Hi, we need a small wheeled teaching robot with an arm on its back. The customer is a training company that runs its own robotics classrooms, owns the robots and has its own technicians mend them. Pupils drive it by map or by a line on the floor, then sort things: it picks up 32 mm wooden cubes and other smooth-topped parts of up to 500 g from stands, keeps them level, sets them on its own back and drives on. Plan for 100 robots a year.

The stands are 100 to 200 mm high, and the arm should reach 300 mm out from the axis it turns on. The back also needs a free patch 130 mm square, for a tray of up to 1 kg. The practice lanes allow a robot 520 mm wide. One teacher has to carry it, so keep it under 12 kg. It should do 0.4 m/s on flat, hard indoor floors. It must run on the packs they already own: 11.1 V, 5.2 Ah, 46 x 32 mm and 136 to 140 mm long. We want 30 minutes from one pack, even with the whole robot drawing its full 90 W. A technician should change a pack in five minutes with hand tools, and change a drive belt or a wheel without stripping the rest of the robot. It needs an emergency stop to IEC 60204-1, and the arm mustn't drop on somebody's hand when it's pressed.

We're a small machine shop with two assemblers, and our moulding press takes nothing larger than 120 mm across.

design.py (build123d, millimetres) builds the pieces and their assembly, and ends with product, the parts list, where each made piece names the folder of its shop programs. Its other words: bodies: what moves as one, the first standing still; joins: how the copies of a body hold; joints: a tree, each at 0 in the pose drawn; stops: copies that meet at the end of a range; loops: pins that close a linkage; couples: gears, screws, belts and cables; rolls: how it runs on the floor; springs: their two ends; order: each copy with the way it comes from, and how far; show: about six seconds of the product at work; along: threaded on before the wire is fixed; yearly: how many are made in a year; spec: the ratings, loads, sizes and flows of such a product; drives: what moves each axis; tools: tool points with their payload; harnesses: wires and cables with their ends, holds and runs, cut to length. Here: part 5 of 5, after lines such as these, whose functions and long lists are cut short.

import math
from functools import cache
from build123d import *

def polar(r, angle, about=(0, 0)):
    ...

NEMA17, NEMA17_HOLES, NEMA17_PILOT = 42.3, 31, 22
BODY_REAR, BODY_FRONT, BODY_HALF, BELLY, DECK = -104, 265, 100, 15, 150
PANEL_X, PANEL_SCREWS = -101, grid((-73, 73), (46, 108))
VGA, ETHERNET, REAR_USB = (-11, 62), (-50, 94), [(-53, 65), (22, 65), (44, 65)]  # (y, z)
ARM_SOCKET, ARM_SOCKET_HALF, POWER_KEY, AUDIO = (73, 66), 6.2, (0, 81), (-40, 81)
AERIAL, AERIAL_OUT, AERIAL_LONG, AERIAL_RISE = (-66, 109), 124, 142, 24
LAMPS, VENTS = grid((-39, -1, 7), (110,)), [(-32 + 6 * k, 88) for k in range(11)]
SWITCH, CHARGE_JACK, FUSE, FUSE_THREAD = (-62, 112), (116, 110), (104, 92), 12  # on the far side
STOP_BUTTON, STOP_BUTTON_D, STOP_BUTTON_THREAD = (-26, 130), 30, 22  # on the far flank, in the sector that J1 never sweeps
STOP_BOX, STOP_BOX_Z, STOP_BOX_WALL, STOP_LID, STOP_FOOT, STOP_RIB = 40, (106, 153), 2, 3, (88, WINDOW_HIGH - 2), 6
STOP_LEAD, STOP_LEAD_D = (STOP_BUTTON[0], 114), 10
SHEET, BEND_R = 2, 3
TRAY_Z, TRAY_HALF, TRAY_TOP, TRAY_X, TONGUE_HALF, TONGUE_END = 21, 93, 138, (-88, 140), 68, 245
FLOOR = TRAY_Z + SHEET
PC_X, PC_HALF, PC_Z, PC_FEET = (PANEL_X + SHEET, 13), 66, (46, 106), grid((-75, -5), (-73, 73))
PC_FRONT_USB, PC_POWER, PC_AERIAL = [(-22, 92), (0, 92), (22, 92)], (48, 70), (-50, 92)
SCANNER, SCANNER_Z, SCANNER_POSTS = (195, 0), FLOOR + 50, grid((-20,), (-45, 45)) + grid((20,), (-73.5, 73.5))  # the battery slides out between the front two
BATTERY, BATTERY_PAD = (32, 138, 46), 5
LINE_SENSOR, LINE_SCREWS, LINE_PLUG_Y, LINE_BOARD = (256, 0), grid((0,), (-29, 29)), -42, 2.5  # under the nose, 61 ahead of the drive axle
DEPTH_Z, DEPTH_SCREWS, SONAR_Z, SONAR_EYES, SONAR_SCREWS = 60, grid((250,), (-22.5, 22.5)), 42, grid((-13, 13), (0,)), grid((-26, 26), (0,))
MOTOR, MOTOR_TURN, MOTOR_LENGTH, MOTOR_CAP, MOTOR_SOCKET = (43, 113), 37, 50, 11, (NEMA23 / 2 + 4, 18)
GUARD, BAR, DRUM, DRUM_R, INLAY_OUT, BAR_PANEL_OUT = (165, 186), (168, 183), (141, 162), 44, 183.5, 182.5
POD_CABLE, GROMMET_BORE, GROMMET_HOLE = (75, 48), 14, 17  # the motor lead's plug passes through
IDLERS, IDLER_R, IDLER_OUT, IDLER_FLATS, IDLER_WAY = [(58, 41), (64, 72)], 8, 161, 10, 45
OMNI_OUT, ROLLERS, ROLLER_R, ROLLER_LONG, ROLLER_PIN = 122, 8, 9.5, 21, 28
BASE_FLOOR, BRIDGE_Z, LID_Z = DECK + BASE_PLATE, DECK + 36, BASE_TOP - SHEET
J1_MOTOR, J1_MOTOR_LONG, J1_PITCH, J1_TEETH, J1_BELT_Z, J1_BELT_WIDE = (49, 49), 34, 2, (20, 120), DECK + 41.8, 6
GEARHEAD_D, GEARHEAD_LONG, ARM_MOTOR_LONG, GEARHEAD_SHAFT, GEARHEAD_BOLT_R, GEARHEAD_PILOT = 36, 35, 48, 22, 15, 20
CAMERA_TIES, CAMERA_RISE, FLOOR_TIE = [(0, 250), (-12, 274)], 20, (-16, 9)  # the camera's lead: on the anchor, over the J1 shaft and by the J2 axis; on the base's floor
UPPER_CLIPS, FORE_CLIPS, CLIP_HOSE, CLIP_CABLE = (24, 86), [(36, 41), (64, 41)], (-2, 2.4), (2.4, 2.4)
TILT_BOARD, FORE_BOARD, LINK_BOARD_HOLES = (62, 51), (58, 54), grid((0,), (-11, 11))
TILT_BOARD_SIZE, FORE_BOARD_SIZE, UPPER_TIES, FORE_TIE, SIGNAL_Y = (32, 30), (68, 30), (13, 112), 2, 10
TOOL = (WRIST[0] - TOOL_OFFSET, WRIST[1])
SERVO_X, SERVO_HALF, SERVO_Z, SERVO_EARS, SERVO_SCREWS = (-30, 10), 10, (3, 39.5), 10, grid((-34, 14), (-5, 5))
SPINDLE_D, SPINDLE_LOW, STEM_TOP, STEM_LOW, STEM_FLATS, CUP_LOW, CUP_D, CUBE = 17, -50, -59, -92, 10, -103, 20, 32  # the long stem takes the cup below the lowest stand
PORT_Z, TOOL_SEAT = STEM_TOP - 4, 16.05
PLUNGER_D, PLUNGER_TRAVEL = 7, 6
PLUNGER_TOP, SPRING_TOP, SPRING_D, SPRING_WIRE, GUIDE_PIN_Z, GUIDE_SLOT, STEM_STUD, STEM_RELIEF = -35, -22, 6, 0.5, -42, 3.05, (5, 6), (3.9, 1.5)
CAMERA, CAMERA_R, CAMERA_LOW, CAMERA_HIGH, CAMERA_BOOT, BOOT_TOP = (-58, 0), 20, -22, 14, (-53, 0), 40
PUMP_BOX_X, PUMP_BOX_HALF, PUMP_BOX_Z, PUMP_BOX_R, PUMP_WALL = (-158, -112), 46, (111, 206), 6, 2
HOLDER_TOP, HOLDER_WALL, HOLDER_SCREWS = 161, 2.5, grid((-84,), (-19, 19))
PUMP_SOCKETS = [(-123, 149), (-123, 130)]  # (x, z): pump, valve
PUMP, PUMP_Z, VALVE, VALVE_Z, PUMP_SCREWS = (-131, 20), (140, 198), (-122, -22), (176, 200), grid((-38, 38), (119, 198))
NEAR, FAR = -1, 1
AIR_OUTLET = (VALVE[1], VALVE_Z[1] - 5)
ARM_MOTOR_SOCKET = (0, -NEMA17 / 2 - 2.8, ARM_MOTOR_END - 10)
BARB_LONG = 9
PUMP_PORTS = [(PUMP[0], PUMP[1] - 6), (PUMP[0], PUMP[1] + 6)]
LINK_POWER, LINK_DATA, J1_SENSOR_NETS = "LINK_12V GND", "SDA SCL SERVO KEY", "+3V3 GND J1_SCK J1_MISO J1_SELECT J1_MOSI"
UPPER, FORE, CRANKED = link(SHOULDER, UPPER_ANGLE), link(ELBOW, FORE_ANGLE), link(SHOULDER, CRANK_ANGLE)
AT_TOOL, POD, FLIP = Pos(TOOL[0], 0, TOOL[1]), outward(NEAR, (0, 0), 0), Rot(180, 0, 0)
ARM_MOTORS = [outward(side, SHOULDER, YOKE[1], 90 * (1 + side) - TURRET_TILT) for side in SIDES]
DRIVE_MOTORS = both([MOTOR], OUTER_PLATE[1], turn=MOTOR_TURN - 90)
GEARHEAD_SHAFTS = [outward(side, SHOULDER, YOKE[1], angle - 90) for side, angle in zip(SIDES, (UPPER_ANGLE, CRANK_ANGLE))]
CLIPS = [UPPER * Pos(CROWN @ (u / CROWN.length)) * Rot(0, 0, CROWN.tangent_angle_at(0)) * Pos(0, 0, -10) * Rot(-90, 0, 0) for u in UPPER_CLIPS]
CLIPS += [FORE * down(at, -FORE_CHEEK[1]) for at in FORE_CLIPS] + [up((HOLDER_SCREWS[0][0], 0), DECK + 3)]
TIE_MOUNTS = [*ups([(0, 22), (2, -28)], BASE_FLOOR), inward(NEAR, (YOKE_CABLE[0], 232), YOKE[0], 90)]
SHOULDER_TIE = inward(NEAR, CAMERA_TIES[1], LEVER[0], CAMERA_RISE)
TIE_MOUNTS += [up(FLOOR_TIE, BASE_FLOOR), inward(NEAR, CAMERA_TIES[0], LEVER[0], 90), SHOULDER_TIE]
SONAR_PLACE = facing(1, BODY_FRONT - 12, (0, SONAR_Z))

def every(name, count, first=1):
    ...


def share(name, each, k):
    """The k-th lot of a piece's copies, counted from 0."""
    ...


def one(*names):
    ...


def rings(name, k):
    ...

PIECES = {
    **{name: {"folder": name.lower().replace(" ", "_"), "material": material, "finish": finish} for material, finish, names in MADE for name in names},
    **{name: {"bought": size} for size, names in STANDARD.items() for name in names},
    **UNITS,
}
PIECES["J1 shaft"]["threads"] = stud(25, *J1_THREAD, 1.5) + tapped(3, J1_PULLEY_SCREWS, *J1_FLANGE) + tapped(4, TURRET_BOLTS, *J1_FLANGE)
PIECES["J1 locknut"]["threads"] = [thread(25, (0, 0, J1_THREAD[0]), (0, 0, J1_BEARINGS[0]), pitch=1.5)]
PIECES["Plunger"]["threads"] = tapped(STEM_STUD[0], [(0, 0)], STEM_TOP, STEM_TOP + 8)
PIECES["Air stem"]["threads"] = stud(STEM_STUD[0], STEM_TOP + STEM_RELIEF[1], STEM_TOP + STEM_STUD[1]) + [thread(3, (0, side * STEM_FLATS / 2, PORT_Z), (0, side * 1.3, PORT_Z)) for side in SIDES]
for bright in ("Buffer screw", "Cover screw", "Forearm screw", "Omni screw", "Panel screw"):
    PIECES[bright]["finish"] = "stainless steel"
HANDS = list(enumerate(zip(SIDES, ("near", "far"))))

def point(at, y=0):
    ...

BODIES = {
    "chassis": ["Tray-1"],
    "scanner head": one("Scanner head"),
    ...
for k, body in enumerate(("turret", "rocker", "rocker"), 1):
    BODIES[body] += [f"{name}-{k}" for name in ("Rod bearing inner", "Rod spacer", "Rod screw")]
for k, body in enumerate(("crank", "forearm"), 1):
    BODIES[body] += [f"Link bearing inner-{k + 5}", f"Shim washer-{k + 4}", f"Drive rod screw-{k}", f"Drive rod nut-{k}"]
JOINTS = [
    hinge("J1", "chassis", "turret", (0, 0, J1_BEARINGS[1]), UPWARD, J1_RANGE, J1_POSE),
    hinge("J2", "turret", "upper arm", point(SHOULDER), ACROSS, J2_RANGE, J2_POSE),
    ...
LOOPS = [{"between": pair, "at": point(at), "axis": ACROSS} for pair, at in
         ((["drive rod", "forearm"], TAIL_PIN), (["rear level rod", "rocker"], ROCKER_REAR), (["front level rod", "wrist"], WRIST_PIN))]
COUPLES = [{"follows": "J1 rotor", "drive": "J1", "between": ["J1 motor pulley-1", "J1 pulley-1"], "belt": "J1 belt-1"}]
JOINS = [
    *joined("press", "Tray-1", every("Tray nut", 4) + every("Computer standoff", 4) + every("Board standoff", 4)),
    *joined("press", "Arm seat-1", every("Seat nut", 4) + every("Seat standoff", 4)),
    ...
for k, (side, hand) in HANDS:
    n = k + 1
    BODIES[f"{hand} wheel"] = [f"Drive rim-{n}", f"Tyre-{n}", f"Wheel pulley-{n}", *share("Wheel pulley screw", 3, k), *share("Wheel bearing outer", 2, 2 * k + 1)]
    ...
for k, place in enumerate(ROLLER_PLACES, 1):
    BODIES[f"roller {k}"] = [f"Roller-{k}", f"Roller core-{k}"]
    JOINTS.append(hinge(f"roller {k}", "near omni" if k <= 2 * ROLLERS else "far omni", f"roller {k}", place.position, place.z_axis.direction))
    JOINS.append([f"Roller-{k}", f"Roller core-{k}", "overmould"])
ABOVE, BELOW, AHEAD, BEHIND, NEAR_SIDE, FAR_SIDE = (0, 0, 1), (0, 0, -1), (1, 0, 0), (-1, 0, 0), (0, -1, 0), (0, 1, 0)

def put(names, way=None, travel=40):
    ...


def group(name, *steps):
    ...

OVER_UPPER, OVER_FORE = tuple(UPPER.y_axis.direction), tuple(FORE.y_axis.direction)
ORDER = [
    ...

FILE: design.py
    *[group(f"{hand} shoulder drive", put("Near yoke cheek-1" if side == NEAR else "@far yoke"), put([f"Arm motor-{k + 1}", f"Arm motor shaft-{k + 1}"], (0, side, 0)), put(share("Gearhead screw", 4, k), (0, -side, 0)),
            put(f"Shaft key-{k + 1}", tuple(GEARHEAD_SHAFTS[k].x_axis.direction), 10), put(share("Shoulder buffer", 2, k), (0, -side, 0)), put(share("Shoulder buffer screw", 2, k), (0, side, 0)))
      for k, (side, hand) in HANDS],
    put("@near shoulder drive", NEAR_SIDE), put(every("Yoke screw", 2), NEAR_SIDE), put("Tie mount-3", FAR_SIDE, 5), put("@links", FAR_SIDE), put(every("Anchor screw", 2), NEAR_SIDE),
    put("@far shoulder drive", FAR_SIDE), put(every("Yoke screw", 2, 3), FAR_SIDE),
    put("Hub set screw-1", OVER_UPPER, 60), put("Hub set screw-2", tuple(CRANKED.y_axis.direction)),

    group("servo", put(one("Servo", "Servo output")), put("Servo coupling-1", BELOW)),
    group("spindle", put("Spindle-1"), put("Plunger spring-1", BELOW), put("Plunger-1", BELOW), put("Guide pin-1", FAR_SIDE),
          put("Air stem-1", BELOW), put("Hose barb-1", AHEAD), put("Blanking plug-1", BEHIND), put("Suction cup-1", BELOW)),
    group("tool", put("Tool frame-1"), put(rings("Tool", 1), ABOVE), put("@servo", ABOVE), put(every("Servo screw", 4), ABOVE),
          put("@spindle", BELOW), put("Coupling set screw-1", NEAR_SIDE),
          put("Far camera case-1", FAR_SIDE), put("Wrist camera-1", NEAR_SIDE), put("Near camera case-1", NEAR_SIDE), put(every("Camera screw", 3), NEAR_SIDE)),
    put("@tool", BEHIND), put("Thumb screw-1", BELOW), put("Camera plug-1", ABOVE),
    group("upper cover", put("Upper cover-1"), put("Cover insert-1", NEAR_SIDE), put("Cover insert-2", FAR_SIDE), put(every("Cable clip", 2), OVER_UPPER),
          put("Tilt board-1", tuple(-UPPER.y_axis.direction)), put(every("Link board screw", 2), tuple(-UPPER.y_axis.direction))),
    group("forearm cover", put("Forearm cover-1"), put("Forearm board-1", tuple(-FORE.y_axis.direction)), put(every("Link board screw", 2, 3), tuple(-FORE.y_axis.direction))),
    put("@upper cover", OVER_UPPER), put("Cover screw-1", NEAR_SIDE), put("Cover screw-2", FAR_SIDE), put("@forearm cover", OVER_FORE), put("Forearm cover screw-1", FAR_SIDE),
    put("Turret front-1", BEHIND, 60), put("Turret back-1", AHEAD, 100), put(every("Turret tie screw", 2) + every("Turret screw", 2), AHEAD, 90),

    put("Pump holder-1", ABOVE), put(every("Holder screw", 2), ABOVE), put("Cable clip-5", ABOVE),
    group("pump box", put("Pump case-1"), put(one("Pump socket", "Valve socket"), NEAR_SIDE), put(one("Air pump", "Air valve"), BEHIND, 60),
          put("Pump lid-1", BEHIND, 50), put(every("Pump case screw", 4), AHEAD)),
    put("@pump box", ABOVE, 55), put("Pump box screw-1", FAR_SIDE), put("Cube-1", BELOW),
]


# ================================================================ Wiring
# Rails:  +12V is the battery's 11.1 V behind the 10 A panel fuse and the main switch; it feeds the computer (3 A fuse), the arm board (5 A), the lights (0.2 A) and the drive board's logic.
#         DRIVES feeds the motors. On the drive board it is +12V behind the stop button; on the arm board it is +12V behind Q1, which RUN, the supply's third wire, holds on from that button.
#         On the arm board, AIR_12V (0.75 A fuse, from +12V) feeds pump and valve, and LINK_12V (1 A, from DRIVES) the links, where the forearm board makes the servo's own 5 V, 3 A.
#         Both controllers have a 5 V converter and a 3.3 V regulator to themselves. USB feeds cameras and scanner.
# Charge: a 19 V adapter by "Charger" to the drive board's LT3652: 1.5 A up to 12.6 V, watched by the pack's thermistor.
# Wheels: drive board A1, A2 (TMC5160, 2.2 A rms: 1.96 N m at rest, 1.4 at full speed on 9.6 V) by the "motor" harnesses; encoders and lights by the "pod" harnesses.
# Arm:    arm board A1 (TMC5160, 1.3 A rms, 0.5 at rest) by "J1 motor"; the turret's absolute angle by "J1 sensor"; A2, A3 (TMC5160, 1.5 A rms, 0.9 W lost in each) by "Shoulder";
#         tilt sensors (I2C), release key and servo by "Arm signals", "Elbow" and "Servo".
#         There are no holding brakes: relays K1 and K2 short the coils of J2 and J3, and from rest the arm sinks, at up to 45 degrees a second with the rated load,
#         until it meets what lies under it, or its buffers. A low battery or the computer's power key parks it first; if the supply fails in a fast move downward, it falls.
# Air:    arm board Q3, Q4 with their diodes by "Pump" and "Valve". Stop button, sonar, line sensor and lamps have harnesses of their names.
# The driver modules come with stick-on heat sinks, which are not drawn
# Leads that rise through the J1 shaft are plugged in the base first, drawn up as the arm is built over them, and clipped with J1 in mid-range
def socket(board, ref, **more):
    return {"board": board, "ref": ref, **more}


def terminal(on, by, at, out, row=None, **more):
    return {"on": on, "by": by, "at": list(at), "out": list(out), **({"row": list(row)} if row else {}), **more}


def held(at, way, **how):
    return {"at": list(at), "along": list(way), **how}


def run(*stations, **more):
    return {"via": [list(s) if isinstance(s, tuple) else s for s in stations], **more}


def wires(nets, colours, size, amps, first="a", second="b", from_pin=1, to_pin=1):
    return [[net, f"{first}.{from_pin + k}", f"{second}.{to_pin + k}", f"{size} {colour}", amps] for k, (net, colour) in enumerate(zip(nets.split(), colours.split()))]


def cable(kind, d, amps=0.5, **more):
    return {"kind": kind, "d": d, "from": "a", "to": "b", "amps": amps, **more}


def lead(name, after, a, b, way, content, holds=None, **more):
    """A harness of one run, from end a to end b."""
    return {"name": name, "after": after, "ends": {"a": a, "b": b}, "holds": holds or {}, "runs": [run("a", *way, "b", **more)],
            **({"cables": [content]} if isinstance(content, dict) else {"wires": content})}


def on_link(place, u, v, y):
    return tuple((place * Pos(u, v, y)).position)


def coils(axis):
    return " ".join(f"{axis}_{end}" for end in ("A2", "A1", "B1", "B2"))


def front_usb(k):
    return terminal("Computer-1", "USB-A", (PC_X[1], *PC_FRONT_USB[k]), AHEAD, FAR_SIDE)


def rear_usb(k, **more):
    return terminal("Computer-1", "USB-A", (PC_X[0], REAR_USB[k][0], REAR_USB[k][1] + 4.2), BEHIND, FAR_SIDE, **more)


def pod_harnesses(k, side, hand):
    n, axis = k + 1, hand.upper()
    tie = held(point(polar(IDLER_FLATS / 2 + 2.3, 30, IDLERS[0]), side * 130), (0, side, 0), tie=f"Idler post-{2 * k + 1}")
    at = DRIVE_MOTORS[k]
    motor = terminal(f"Drive motor-{n}", "JST XH 4", on_link(at, MOTOR_SOCKET[0], 0, MOTOR_SOCKET[1]), at.x_axis.direction, tuple(at.y_axis.direction))
    return [
        lead(f"{hand.title()} motor", f"@{hand} inlay", socket(DRIVE_PCB, f"J{7 + 2 * k}"), motor,
             [90, (80, side * 70, 55), (74, side * 105, 45), "tie", 102, tuple(point(POD_CABLE, side * IDLER_OUT)), tuple(point(POD_CABLE, side * INLAY_OUT)), (74, side * 197, 60)], wires(coils(axis), COIL_COLOURS, "AWG22", 2.2), {"tie": tie}, cover="sleeve"),
        {"name": f"{hand.title()} pod", "after": f"Idler post screw-{2 * n}",
         "ends": {"a": socket(DRIVE_PCB, f"J{8 + 2 * k}", after="Board screw-1"), "encoder": socket(f"Encoder board-{n}", "J1", after=f"Encoder screw-{2 * n}"), "light": socket(f"Light board-{n}", "J1")},
         "holds": {"fork": held((POD_CABLE[0], side * 120, POD_CABLE[1] + 4), (0, side, 0))},
         "runs": [run("a", 80, (70, side * 70, 56), (POD_CABLE[0], side * TRAY_HALF, POD_CABLE[1] + 4), "fork", cover="sleeve"),
                  run("fork", 75, (58, side * 142, 55), (44, side * 153, 68), "encoder"), run("fork", 85, (100, side * 138, 52), (128, side * 155, 50), "light")],
         "wires": wires(f"+3V3 GND {axis}_A>A {axis}_B>B", SENSOR_COLOURS, "AWG28", 0.02, second="encoder") + wires("LIGHT_12V>+12V LIGHT_RETURN>GND", "blue white", "AWG28", 0.04, second="light", from_pin=5)},
    ]


def mounted(k, bundle, **more):
    return held(on_link(TIE_MOUNTS[k - 1], 0, 0, 3.7 + bundle / 2), TIE_MOUNTS[k - 1].x_axis.direction, tie=f"Tie mount-{k}", **more)


def on_scanner_plate(x, y, bundle, turn=0):
    """From here, a lead has the slack for the nose to come off."""
    return held((SCANNER[0] + x, y, SCANNER_Z + SHEET + bundle / 2), (*polar(1, turn), 0), by="tape", on="Scanner plate-1")


def cover_tie(place, cover, board, u):
    return held(on_link(place, u, board[1] + 2.6, SIGNAL_Y), place.x_axis.direction, tie=cover)


def clips(bore, places=CLIPS):
    """The fifth sits outside the base; from there to the first, the hose is free to twist."""
    return {f"clip {k}": held(on_link(at, 0, *bore), at.x_axis.direction, by=f"Cable clip-{k}", after="Cable clip-5" if k == 5 else "@upper cover") for k, at in enumerate(places, 1)}


def pump_harnesses(k, name, load, outside, inside):
    at, nets = PUMP_SOCKETS[k], f"AIR_12V {name.upper()}_RETURN"
    return [
        lead(name, "@pump box", socket(ARM_PCB, f"J{3 + k}", keyed="colour"), terminal(f"{name} socket-1", "JST XH 2", point(at, -PUMP_BOX_HALF - 3), NEAR_SIDE, ABOVE, keyed="colour"),
             outside, wires(nets, "red black", "AWG22", 0.25), cover="sleeve"),
        lead(f"{name} tails", "Air pump-1", terminal(f"{name} socket-1", "solder", point(at, 6 - PUMP_BOX_HALF), FAR_SIDE, ABOVE, pitch=2.5), load, inside, wires(nets, "red black", "AWG22", 0.25), cover="twisted"),
    ]


DRIVE_PCB, ARM_PCB, WIRED = "Drive board-1", "Arm board-1", "Scanner post screw-8"
COIL_COLOURS, SENSOR_COLOURS = "black green red blue", "red black yellow white"
HOSE = cable("white silicone hose", 4, amps=0)
SIGNAL_WIRES = wires(LINK_POWER, "red black", "AWG24 flex", 1.5) + wires(LINK_DATA, "yellow green white blue", "AWG28 flex", 0.01, from_pin=3, to_pin=3)  # loose in a sleeve, to bear J1's twist
RUN_WIRE = wires("RUN", "yellow", "AWG22", 0.01, from_pin=3, to_pin=3)
USB_CORES = (("VBUS", "red", 0.2), ("USB_DM", "white", 0.02), ("USB_DP", "green", 0.02), ("GND", "black", 0.2))
USB_A_CORES, USB_C_CORES = ([[net, str(k), pin, *core] for k, (pin, (net, *core)) in enumerate(zip(pins, USB_CORES), 1)] for pins in ("1234", "4761"))
BASE_PLUG = {"by": "PicoBlade 5", "at": [PUMP_BOX_X[1] + 2.5, 16, HOLDER_TOP + 6], "row": list(ABOVE)}
TURRET_PLUG = {"by": "PicoBlade 5", "at": list(on_link(SHOULDER_TIE, -21, 0, 5.2)), "row": list(SHOULDER_TIE.y_axis.direction), "body": "turret"}
PACK_WIRES = (("BATTERY", "AWG16 silicone red", 9), ("GND", "AWG16 silicone black", 9), ("NTC", "AWG22 white", 0.01))
PACK_PLUG = {"by": "MR30", "at": [228, 42, 42], "row": list(ABOVE)}  # the pair lies behind the nose
HARNESSES = [
    lead("Battery", "Battery-1", terminal("Battery-1", "lead", (SCANNER[0] + BATTERY[0] / 2, 12, FLOOR + 19), AHEAD, ABOVE, pitch=3), {**PACK_PLUG, "out": list(NEAR_SIDE), "mates": "Battery feed.pack"},
         [30], [[net, f"a.{pin}", f"b.{pin}", *wire] for pin, (net, *wire) in enumerate(PACK_WIRES, 1)]),
    {"name": "Battery feed", "after": WIRED,
     "ends": {"pack": {**PACK_PLUG, "out": list(FAR_SIDE), "mates": "Battery.b"}, "a": socket(DRIVE_PCB, "J1", keyed="label"),
              "fuse": terminal("Fuse holder-1", "spade 4.8", point(FUSE, TRAY_HALF - 24), NEAR_SIDE, AHEAD, pitch=7)},
     "holds": {"wall": held((133, TRAY_HALF - SHEET - 3.1, 58), BEHIND, by="tape", on="Tray-1"), "fork": held((110, 62, 66), NEAR_SIDE)},
     "runs": [run("pack", 119, (222, 77, 48), (206, 84, 54), "wall", 42, "fork"), run("fork", 30, "a"), run("fork", 62, (107, 40, 78), "fuse")],
     "wires": [[net, f"pack.{pin}", end, *wire] for pin, ((net, *wire), end) in enumerate(zip(PACK_WIRES, ("fuse.1", "a.2", "a.3")), 1)] + [["FUSED", "fuse.2", "a.1", *PACK_WIRES[0][1:]]]},
    lead("Stop button", WIRED, socket(DRIVE_PCB, "J14", fitted_in_place=True),
         terminal("Stop button-1", "flag 4.8", (*STOP_BUTTON, STOP_BOX_Z[1] + STOP_LID - 34), NEAR_SIDE, AHEAD, pitch=8, after="Stop button nut-1"),
         [135, (90, 58, 84), (50, 58, 108), "top", 95, (-22, 66, 112), tuple(point(STOP_LEAD, TRAY_HALF))], wires("DRIVES +12V", "yellow orange", "AWG16 silicone", 3),
         {"top": held((2, 60, PC_Z[1] + 3), BEHIND, by="tape", on="Computer-1")}, cover="twisted"),
    lead("Main switch", WIRED, socket(DRIVE_PCB, "J2"), terminal("Main switch-1", "spade 4.8", point(SWITCH, TRAY_HALF - 11), NEAR_SIDE, AHEAD, pitch=7),
         [145, (80, 48, 100), "top", 85, (-50, 46, 112)], wires("+12V FUSED", "orange red", "AWG16 silicone", 9), {"top": held((2, 44, PC_Z[1] + 3), BEHIND, by="tape", on="Computer-1")}, cover="twisted"),
    lead("Charger", WIRED, socket(DRIVE_PCB, "J3", keyed="label"), terminal("Power jack-1", "solder", point(CHARGE_JACK, TRAY_HALF - 13), NEAR_SIDE, AHEAD, pitch=4),
         [95, (124, 56, 80), (118, 60, 106)], wires("CHARGE GND", "red black", "AWG22", 2), cover="twisted"),
    lead("Computer supply", WIRED, socket(DRIVE_PCB, "J4", keyed="label"), terminal("Computer-1", "barrel", (PC_X[1], *PC_POWER), AHEAD), [55, (56, 36, 65)], wires("PC_12V GND", "red black", "AWG22", 2.2), cover="twisted"),
    lead("Arm outlet", WIRED, socket(DRIVE_PCB, "J5", keyed="label"), terminal("Arm socket-1", "lead", (PANEL_X + 6, *ARM_SOCKET), AHEAD, ABOVE, pitch=4.2),
         [80, (63, 72, 64), "side", 56, "rear", 125, (-48, 80, 92), (-72, 77, 72)], wires("ARM_12V GND", "red black", "AWG16 silicone", 4.7) + RUN_WIRE,
         {name: held((x, TRAY_HALF - SHEET - 3, 68), BEHIND, by="tape", on="Tray-1") for name, x in (("side", 36), ("rear", -20))}, cover="twisted"),
    lead("Drive USB", WIRED, front_usb(1), socket(DRIVE_PCB, "J6"), [70, (68, 0, 82)], cable("black USB cable", 3.5, amps=0.1)),
    lead("Scanner", WIRED, front_usb(0), terminal("Scanner base-1", "micro USB", (SCANNER[0] - 34, 0, SCANNER_Z + 12), BEHIND, FAR_SIDE), [115], cable("black USB cable", 3.5)),
    lead("Depth camera", WIRED, front_usb(2), terminal("Depth camera-1", "USB-C", (BODY_FRONT - 17, 45, DEPTH_Z + 12.5), FAR_SIDE, ABOVE, exit=list(BEHIND)),
         [146, (90, 16, 100), (128, 18, 92), (160, 30, 79), "plate", 114, (204, 68, 84), (218, 82, 80), (228, 62, 72)], cable("black USB cable", 3.5), {"plate": on_scanner_plate(-15, 39, 3.5, turn=35)}),
    lead("Aerial", WIRED, terminal("Computer-1", "SMA", (PC_X[1], *PC_AERIAL), AHEAD), terminal("Aerial socket-1", "lead", point(AERIAL, 10 - TRAY_HALF), FAR_SIDE),
         [100, (42, -50, 105), (20, -50, 119), "top", 65, (-52, -56, 109)], cable("coax", 1.8, amps=0), {"top": held((-20, -52, PC_Z[1] + 1), BEHIND, by="tape", on="Computer-1")}),
    {"name": "Lamps", "after": WIRED,
     "ends": {"a": socket(DRIVE_PCB, "J11"),
              **{end: terminal(lamp, "lead", point(at, 9 - TRAY_HALF), FAR_SIDE, AHEAD, pitch=2) for end, lamp, at in zip(("red", "live", "green"), ("Red lamp-1", *every("Green lamp", 2)), LAMPS)}},
     "holds": {"fork": held((32, -66, 92), (-0.5, 0, 0.87))},
     "runs": [run("a", 65, "fork", cover="sleeve"), run("fork", 100, (0, -62, 116), (-32, -68, 112), "red"), run("fork", 55, (8, -67, 112), "live"), run("fork", 45, (14, -71, 108), "green")],
     "wires": [wire for k, (end, colour) in enumerate((("red", "red"), ("green", "green"), ("live", "yellow"))) for wire in wires(f"{end.upper()}_LAMP GND", f"{colour} black", "AWG28", 0.01, second=end, from_pin=2 * k + 1)]},
    lead("Sonar", WIRED, socket(DRIVE_PCB, "J12"), terminal("Sonar-1", "JST XH 4", on_link(SONAR_PLACE, 0, 0, -7.6), BEHIND, FAR_SIDE),
         [80, (116, -62, 66), "wall", 76, (160, -66, 80), "plate", 135, (230, -56, 74), (226, -20, 46)], wires("+3V3 TRIGGER ECHO GND", "red yellow white black", "AWG26", 0.02),
         {"wall": held((132, 1.6 + SHEET - TRAY_HALF, 74), AHEAD, by="tape", on="Tray-1"), "plate": on_scanner_plate(0, -55, 2.9)}, cover="sleeve"),
    lead("Line sensor", WIRED, socket(DRIVE_PCB, "J13"), terminal("Line sensor-1", "JST PH 5", (LINE_SENSOR[0], LINE_PLUG_Y, BELLY + 6), ABOVE, FAR_SIDE),
         [95, (140, -32, 72), "plate", 135, (224, -42, 84), (236, -44, 60), (222, -42, 42), (246, -42, 42)], wires("+3V3 LINE1 LINE2 LINE3 GND", "red yellow white green black", "AWG28", 0.06),
         {"plate": on_scanner_plate(0, -42, 2.7)}, cover="sleeve"),
    *[harness for k, (side, hand) in HANDS for harness in pod_harnesses(k, side, hand)],
    lead("J1 motor", "@bridge", socket(ARM_PCB, "J5", keyed="label", after="Arm board-1"), terminal("J1 motor-1", "JST PH 4", (J1_MOTOR[0] - NEMA17 / 2 - 5, J1_MOTOR[1], BRIDGE_Z - J1_MOTOR_LONG + 5.5), BEHIND, FAR_SIDE),
         [45], wires(coils("J1"), COIL_COLOURS, "AWG26", 1.3)),
    lead("J1 sensor", "@bridge", socket(ARM_PCB, "J9", keyed="wired pin to pin", after="Arm board-1"), socket("J1 sensor board-1", "J1"), [40, (-4, 60, 168)], wires(J1_SENSOR_NETS, f"{SENSOR_COLOURS} green blue", "AWG28", 0.02)),
    {"name": "Shoulder", "after": "Hub set screw-2",
     "ends": {**{f"J{k + 2} driver": socket(ARM_PCB, f"J{k + 6}", keyed="label", after="Arm board-1") for k, _ in HANDS},
              **{f"J{k + 2} motor": terminal(f"Arm motor-{k + 1}", "JST PH 4", on_link(at, *ARM_MOTOR_SOCKET), -at.z_axis.direction, tuple(at.x_axis.direction), keyed="label") for k, at in enumerate(ARM_MOTORS)}},
     "holds": {"floor": mounted(2, 3.3, after="Arm board-1"), "yoke": mounted(3, 3.3, after="Tie mount-3"),
               **{f"J{k + 2} tie": held(on_link(at, 0, -NEMA17 / 2 - 1.5, GEARHEAD_LONG + 4), at.z_axis.direction, tie=f"Arm motor-{k + 1}") for k, at in enumerate(ARM_MOTORS)}},
     "runs": [run("J2 driver", 25, "floor"), run("J3 driver", 27, "floor"), run("floor", 135, (20, -16, 157), (5, -5, 161), (0, -5, 178), (0, -5, 214), (-4, -12, 225), "yoke"),
              run("yoke", 72, (-4, -31, 257), (-3, -49, 267.3), "J2 tie", 32, "J2 motor", cover="sleeve"),
              run("yoke", 112, (-13, -10, 244), (-10, 12, 249), (-4, 31, 257), (-3, 49, 267.3), "J3 tie", 32, "J3 motor", cover="sleeve")],
     "wires": [wire for axis in ("J2", "J3") for wire in wires(coils(axis), COIL_COLOURS, "AWG26 flex", 1.5, f"{axis} driver", f"{axis} motor")]},
    lead("Arm signals", "Thumb screw-1", socket(ARM_PCB, "J8", after="Arm board-1"), socket("Tilt board-1", "J1", after="Link board screw-1"),
         [21, "floor", 342, (22, 13, 156), (12, 1, 158), (4, 2, 178), (3, 4, 236), (28, 11, 256), (60, 14, 262), (84, 14, 295), (62, 12, 328), "cover", 31], SIGNAL_WIRES,
         {"floor": mounted(1, 3.6, after="Arm board-1"), "cover": cover_tie(UPPER, "Upper cover-1", TILT_BOARD, UPPER_TIES[0])}, cover="sleeve"),
    # The camera's lead has three parts, with the screen on each plug's fifth pin. Only the middle one turns with J1:
    # two spiral-screened cores for torsion and two fine wires, which lie loose between a tie at each end of the shaft
    lead("Camera feed", "@pump box", rear_usb(1), {**BASE_PLUG, "out": list(FAR_SIDE), "mates": "Camera twist.a"},
         [205, (-152, 28, 72), (-165, 50, 92), (-144, 70, 116), (-122, 70, 158), "case", 18], cable("black USB cable", 3, amps=0.2, cores=USB_A_CORES),
         {"case": held((PUMP_BOX_X[1] + 1.6, 36, BASE_PLUG["at"][2]), NEAR_SIDE, by="tape", on="Pump case-1")}),
    {"name": "Camera twist", "after": "Tie mount-1",
     "ends": {"a": {**BASE_PLUG, "out": list(NEAR_SIDE), "mates": "Camera feed.b"}, "b": {**TURRET_PLUG, "out": list(-SHOULDER_TIE.x_axis.direction), "mates": "Camera.a"}},
     "holds": {"clip 5": clips(CLIP_CABLE)["clip 5"], "floor": held((FLOOR_TIE[0], FLOOR_TIE[1] - 3.4, BASE_FLOOR + 2.4), AHEAD, tie="Tie mount-4"), "anchor": mounted(5, 2.4, after="Anchor screw-1")},
     "runs": [run("a", 37, "clip 5", 68, (-50, 5, 154), "floor", cover="sleeve"), run("floor", 112, (-1, 4, 172), (-3, 3, 215), "anchor", 68, (-8, -3, 258), (-30, -3, 249), (-41, -3, 256), "b")],
     "wires": [[net, f"a.{a}", f"b.{b}", f"AWG28 flex {colour}", amps] for net, a, b, colour, amps in USB_A_CORES[::3]],
     "cables": [cable("1x0.03 screened robot cable", 1, amps=0.02, cores=[core]) for core in USB_A_CORES[1:3]]},
    lead("Camera", "@upper cover", {**TURRET_PLUG, "out": list(SHOULDER_TIE.x_axis.direction), "mates": "Camera twist.b"},
         terminal("Wrist camera-1", "USB-C", on_link(AT_TOOL, *CAMERA_BOOT, BOOT_TOP), ABOVE, AHEAD, drawn="Camera plug-1"),
         [19, "anchor", 216, (25, -4, 282), (62, -8, 286), (84, -13, 310), (50, -14, 338),
          "clip 1", 62, "clip 2", 162, (-112, -28, 411), (-150, -30, 385), "clip 3", 28, "clip 4", 222, (-245, -25, 298), (-280, -18, 301), (-318, -5, 318)], cable("black USB robot cable", 3, amps=0.2, cores=USB_C_CORES),
         {"anchor": mounted(6, 3), **clips(CLIP_CABLE, CLIPS[:4])}),

    lead("Air hose", "Thumb screw-1", terminal("Air valve-1", "fitting", (VALVE[0] + 13, *AIR_OUTLET), AHEAD, after="@pump box"), terminal("Hose barb-1", "fitting", on_link(AT_TOOL, STEM_FLATS / 2 + BARB_LONG, 0, PORT_Z), AHEAD),
         [80, (-92, -24, 182), (-103, -12, 163), "clip 5", 368, (-16, -2, 154), (-1, -1, 175), (1, -1, 232), (26, 5, 256), (54, 8, 262), (62, 4, 298), (41, -4, 335),
          "clip 1", 62, "clip 2", 175, (-115, -24, 423), "clip 3", 28, "clip 4", 250, (-212, -28, 315), (-200, -28, 245), (-222, -14, 203)], HOSE, clips(CLIP_HOSE)),
    lead("Elbow", "Thumb screw-1", socket("Tilt board-1", "J2", after="Link board screw-1"), socket("Forearm board-1", "J1", after="Link board screw-3"),
         [32, "upper", 190, (-108, 14, 430), (-136, 12, 465), (-140, 6, 425), "fore", 20], SIGNAL_WIRES,
         {"upper": cover_tie(UPPER, "Upper cover-1", TILT_BOARD, UPPER_TIES[1]), "fore": cover_tie(FORE, "Forearm cover-1", FORE_BOARD, FORE_TIE)}, cover="sleeve"),
    lead("Servo", "@forearm cover", socket("Forearm board-1", "J2"), terminal("Servo-1", "lead", on_link(AT_TOOL, SERVO_X[1] - 4, 0, SERVO_Z[1]), ABOVE, FAR_SIDE, pitch=1.2),
         [155, (-245, 0, 357), (-295, 0, 347), (-292, 0, 315)], wires("GND +5V SERVO", "black black black", "AWG24 flex", 2.5), cover="bonded"),
    lead("Arm supply", "@pump box", socket(ARM_PCB, "J1"), terminal("Arm socket-1", "Mini-Fit 2x2", (PANEL_X - 3, *ARM_SOCKET), BEHIND, FAR_SIDE, amps=13),
         [180, (-98, 42, 164), (-108, 76, 152), (-132, 84, 112), (-140, 78, 80)], wires("+12V GND", "red black", "AWG16", 4.7) + RUN_WIRE, cover="sleeve"),
    lead("Arm USB", "@pump box", rear_usb(2), socket(ARM_PCB, "J2"), [140, (-146, 50, 82), (-144, 58, 118), (-126, 57, 156)], cable("black USB cable", 4, amps=0.1)),
    *pump_harnesses(0, "Pump", terminal("Air pump-1", "lead", (PUMP[0], PUMP[1] - 13.5, PUMP_Z[1] - 5), NEAR_SIDE, AHEAD, pitch=3), [75, (-116, -66, 156), (-98, -58, 165)], [75, (-131, -6, 175), (-126, -24, 152)]),
    *pump_harnesses(1, "Valve", terminal("Air valve-1", "lead", (VALVE[0] - 8, VALVE[1], VALVE_Z[0] + 6), BEHIND, FAR_SIDE, pitch=3),
                    [105, (-117, -70, 140), (-106, -60, 170), (-96, -40, 168)], [80, (-142, -24, 165), (-130, -27, 134)]),
    lead("Pump hose", "Air pump-1", terminal("Air pump-1", "fitting", (*PUMP_PORTS[0], PUMP_Z[0] - 6), BELOW), terminal("Air valve-1", "fitting", (*VALVE, VALVE_Z[0] - 6), BELOW),
         [95, (-127, -3, 117), (-122, -20, 140)], HOSE),
]

product = {
    "name": "Educational mobile manipulator",
    "yearly": 100,
    "pieces": PIECES,
    "bodies": BODIES,
    "joins": JOINS,
    "joints": JOINTS,
    "loops": LOOPS,
    "couples": COUPLES,
    "springs": [{"copy": "Plunger spring-1", "from": ["tool", list(on_link(AT_TOOL, 0, 0, SPRING_TOP))], "to": ["cup", list(on_link(AT_TOOL, 0, 0, PLUNGER_TOP))]}],
    "stops": [{"joint": "plunger", "at": end, "between": one("Guide pin", "Spindle")} for end in (0, PLUNGER_TRAVEL)],
    "drives": [
        {"joint": "J1", "by": one("J1 motor", "J1 rotor"), "rated": 1.3, "peak": 1.6, "speed": 200, "brake": False},
        *[{"joint": f"J{k + 1}", "by": [f"Arm motor-{k}", f"Arm motor shaft-{k}"], "rated": 2.8, "peak": 4, "speed": 200, "brake": False} for k in (1, 2)],
        {"joint": "J4", "by": one("Servo", "Servo output"), "rated": 0.25, "peak": 0.9, "speed": 300, "brake": False},
        *[{"joint": f"{hand} wheel", "by": [f"Drive motor-{k + 1}", f"Drive rotor-{k + 1}"], "rated": 1.1, "peak": 1.9, "speed": 600, "brake": False} for k, (_, hand) in HANDS],
        {"joint": "scanner", "by": one("Scanner base", "Scanner head"), "rated": 0.003, "peak": 0.01, "speed": 2500, "brake": False},
    ],
    "tools": [{"on": "Suction cup-1", "at": [TOOL[0], 0, TOOL[1] + CUP_LOW], "payload_kg": 0.5}],
    "rolls": {"along": [1, 0, 0], "wheels": [wheel for k, (_, hand) in HANDS for wheel in ([f"{hand} wheel", f"Tyre-{k + 1}"], [f"{hand} omni", *share("Roller", 2 * ROLLERS, k)])]},
    "harnesses": HARNESSES,
    "order": ORDER,
    "show": [
        {"light": True, "seconds": 0.3},
        {"move": {"J2": -40, "J3": -30, "scanner": 360}, "seconds": 0.9},
        {"move": {"J1": 180, "J4": -90, "scanner": 1080}, "seconds": 1.5},
        {"move": {"J2": -39, "J3": 17.8, "scanner": 1440}, "seconds": 0.8},
        {"move": {"roll": 250, "scanner": 2160}, "seconds": 1.2},
        {"move": {"J2": -50, "J3": -40, "scanner": 2520}, "seconds": 0.8},
        {"move": {"J1": 0, "J4": 0, "roll": 0, "scanner": 3240}, "seconds": 1.6},
        {"move": {"J2": 0, "J3": 0, "scanner": 3600}, "seconds": 0.9},
    ],
    "spec": {"grams": 8900, "volts": 11.1, "watts": 90},
}
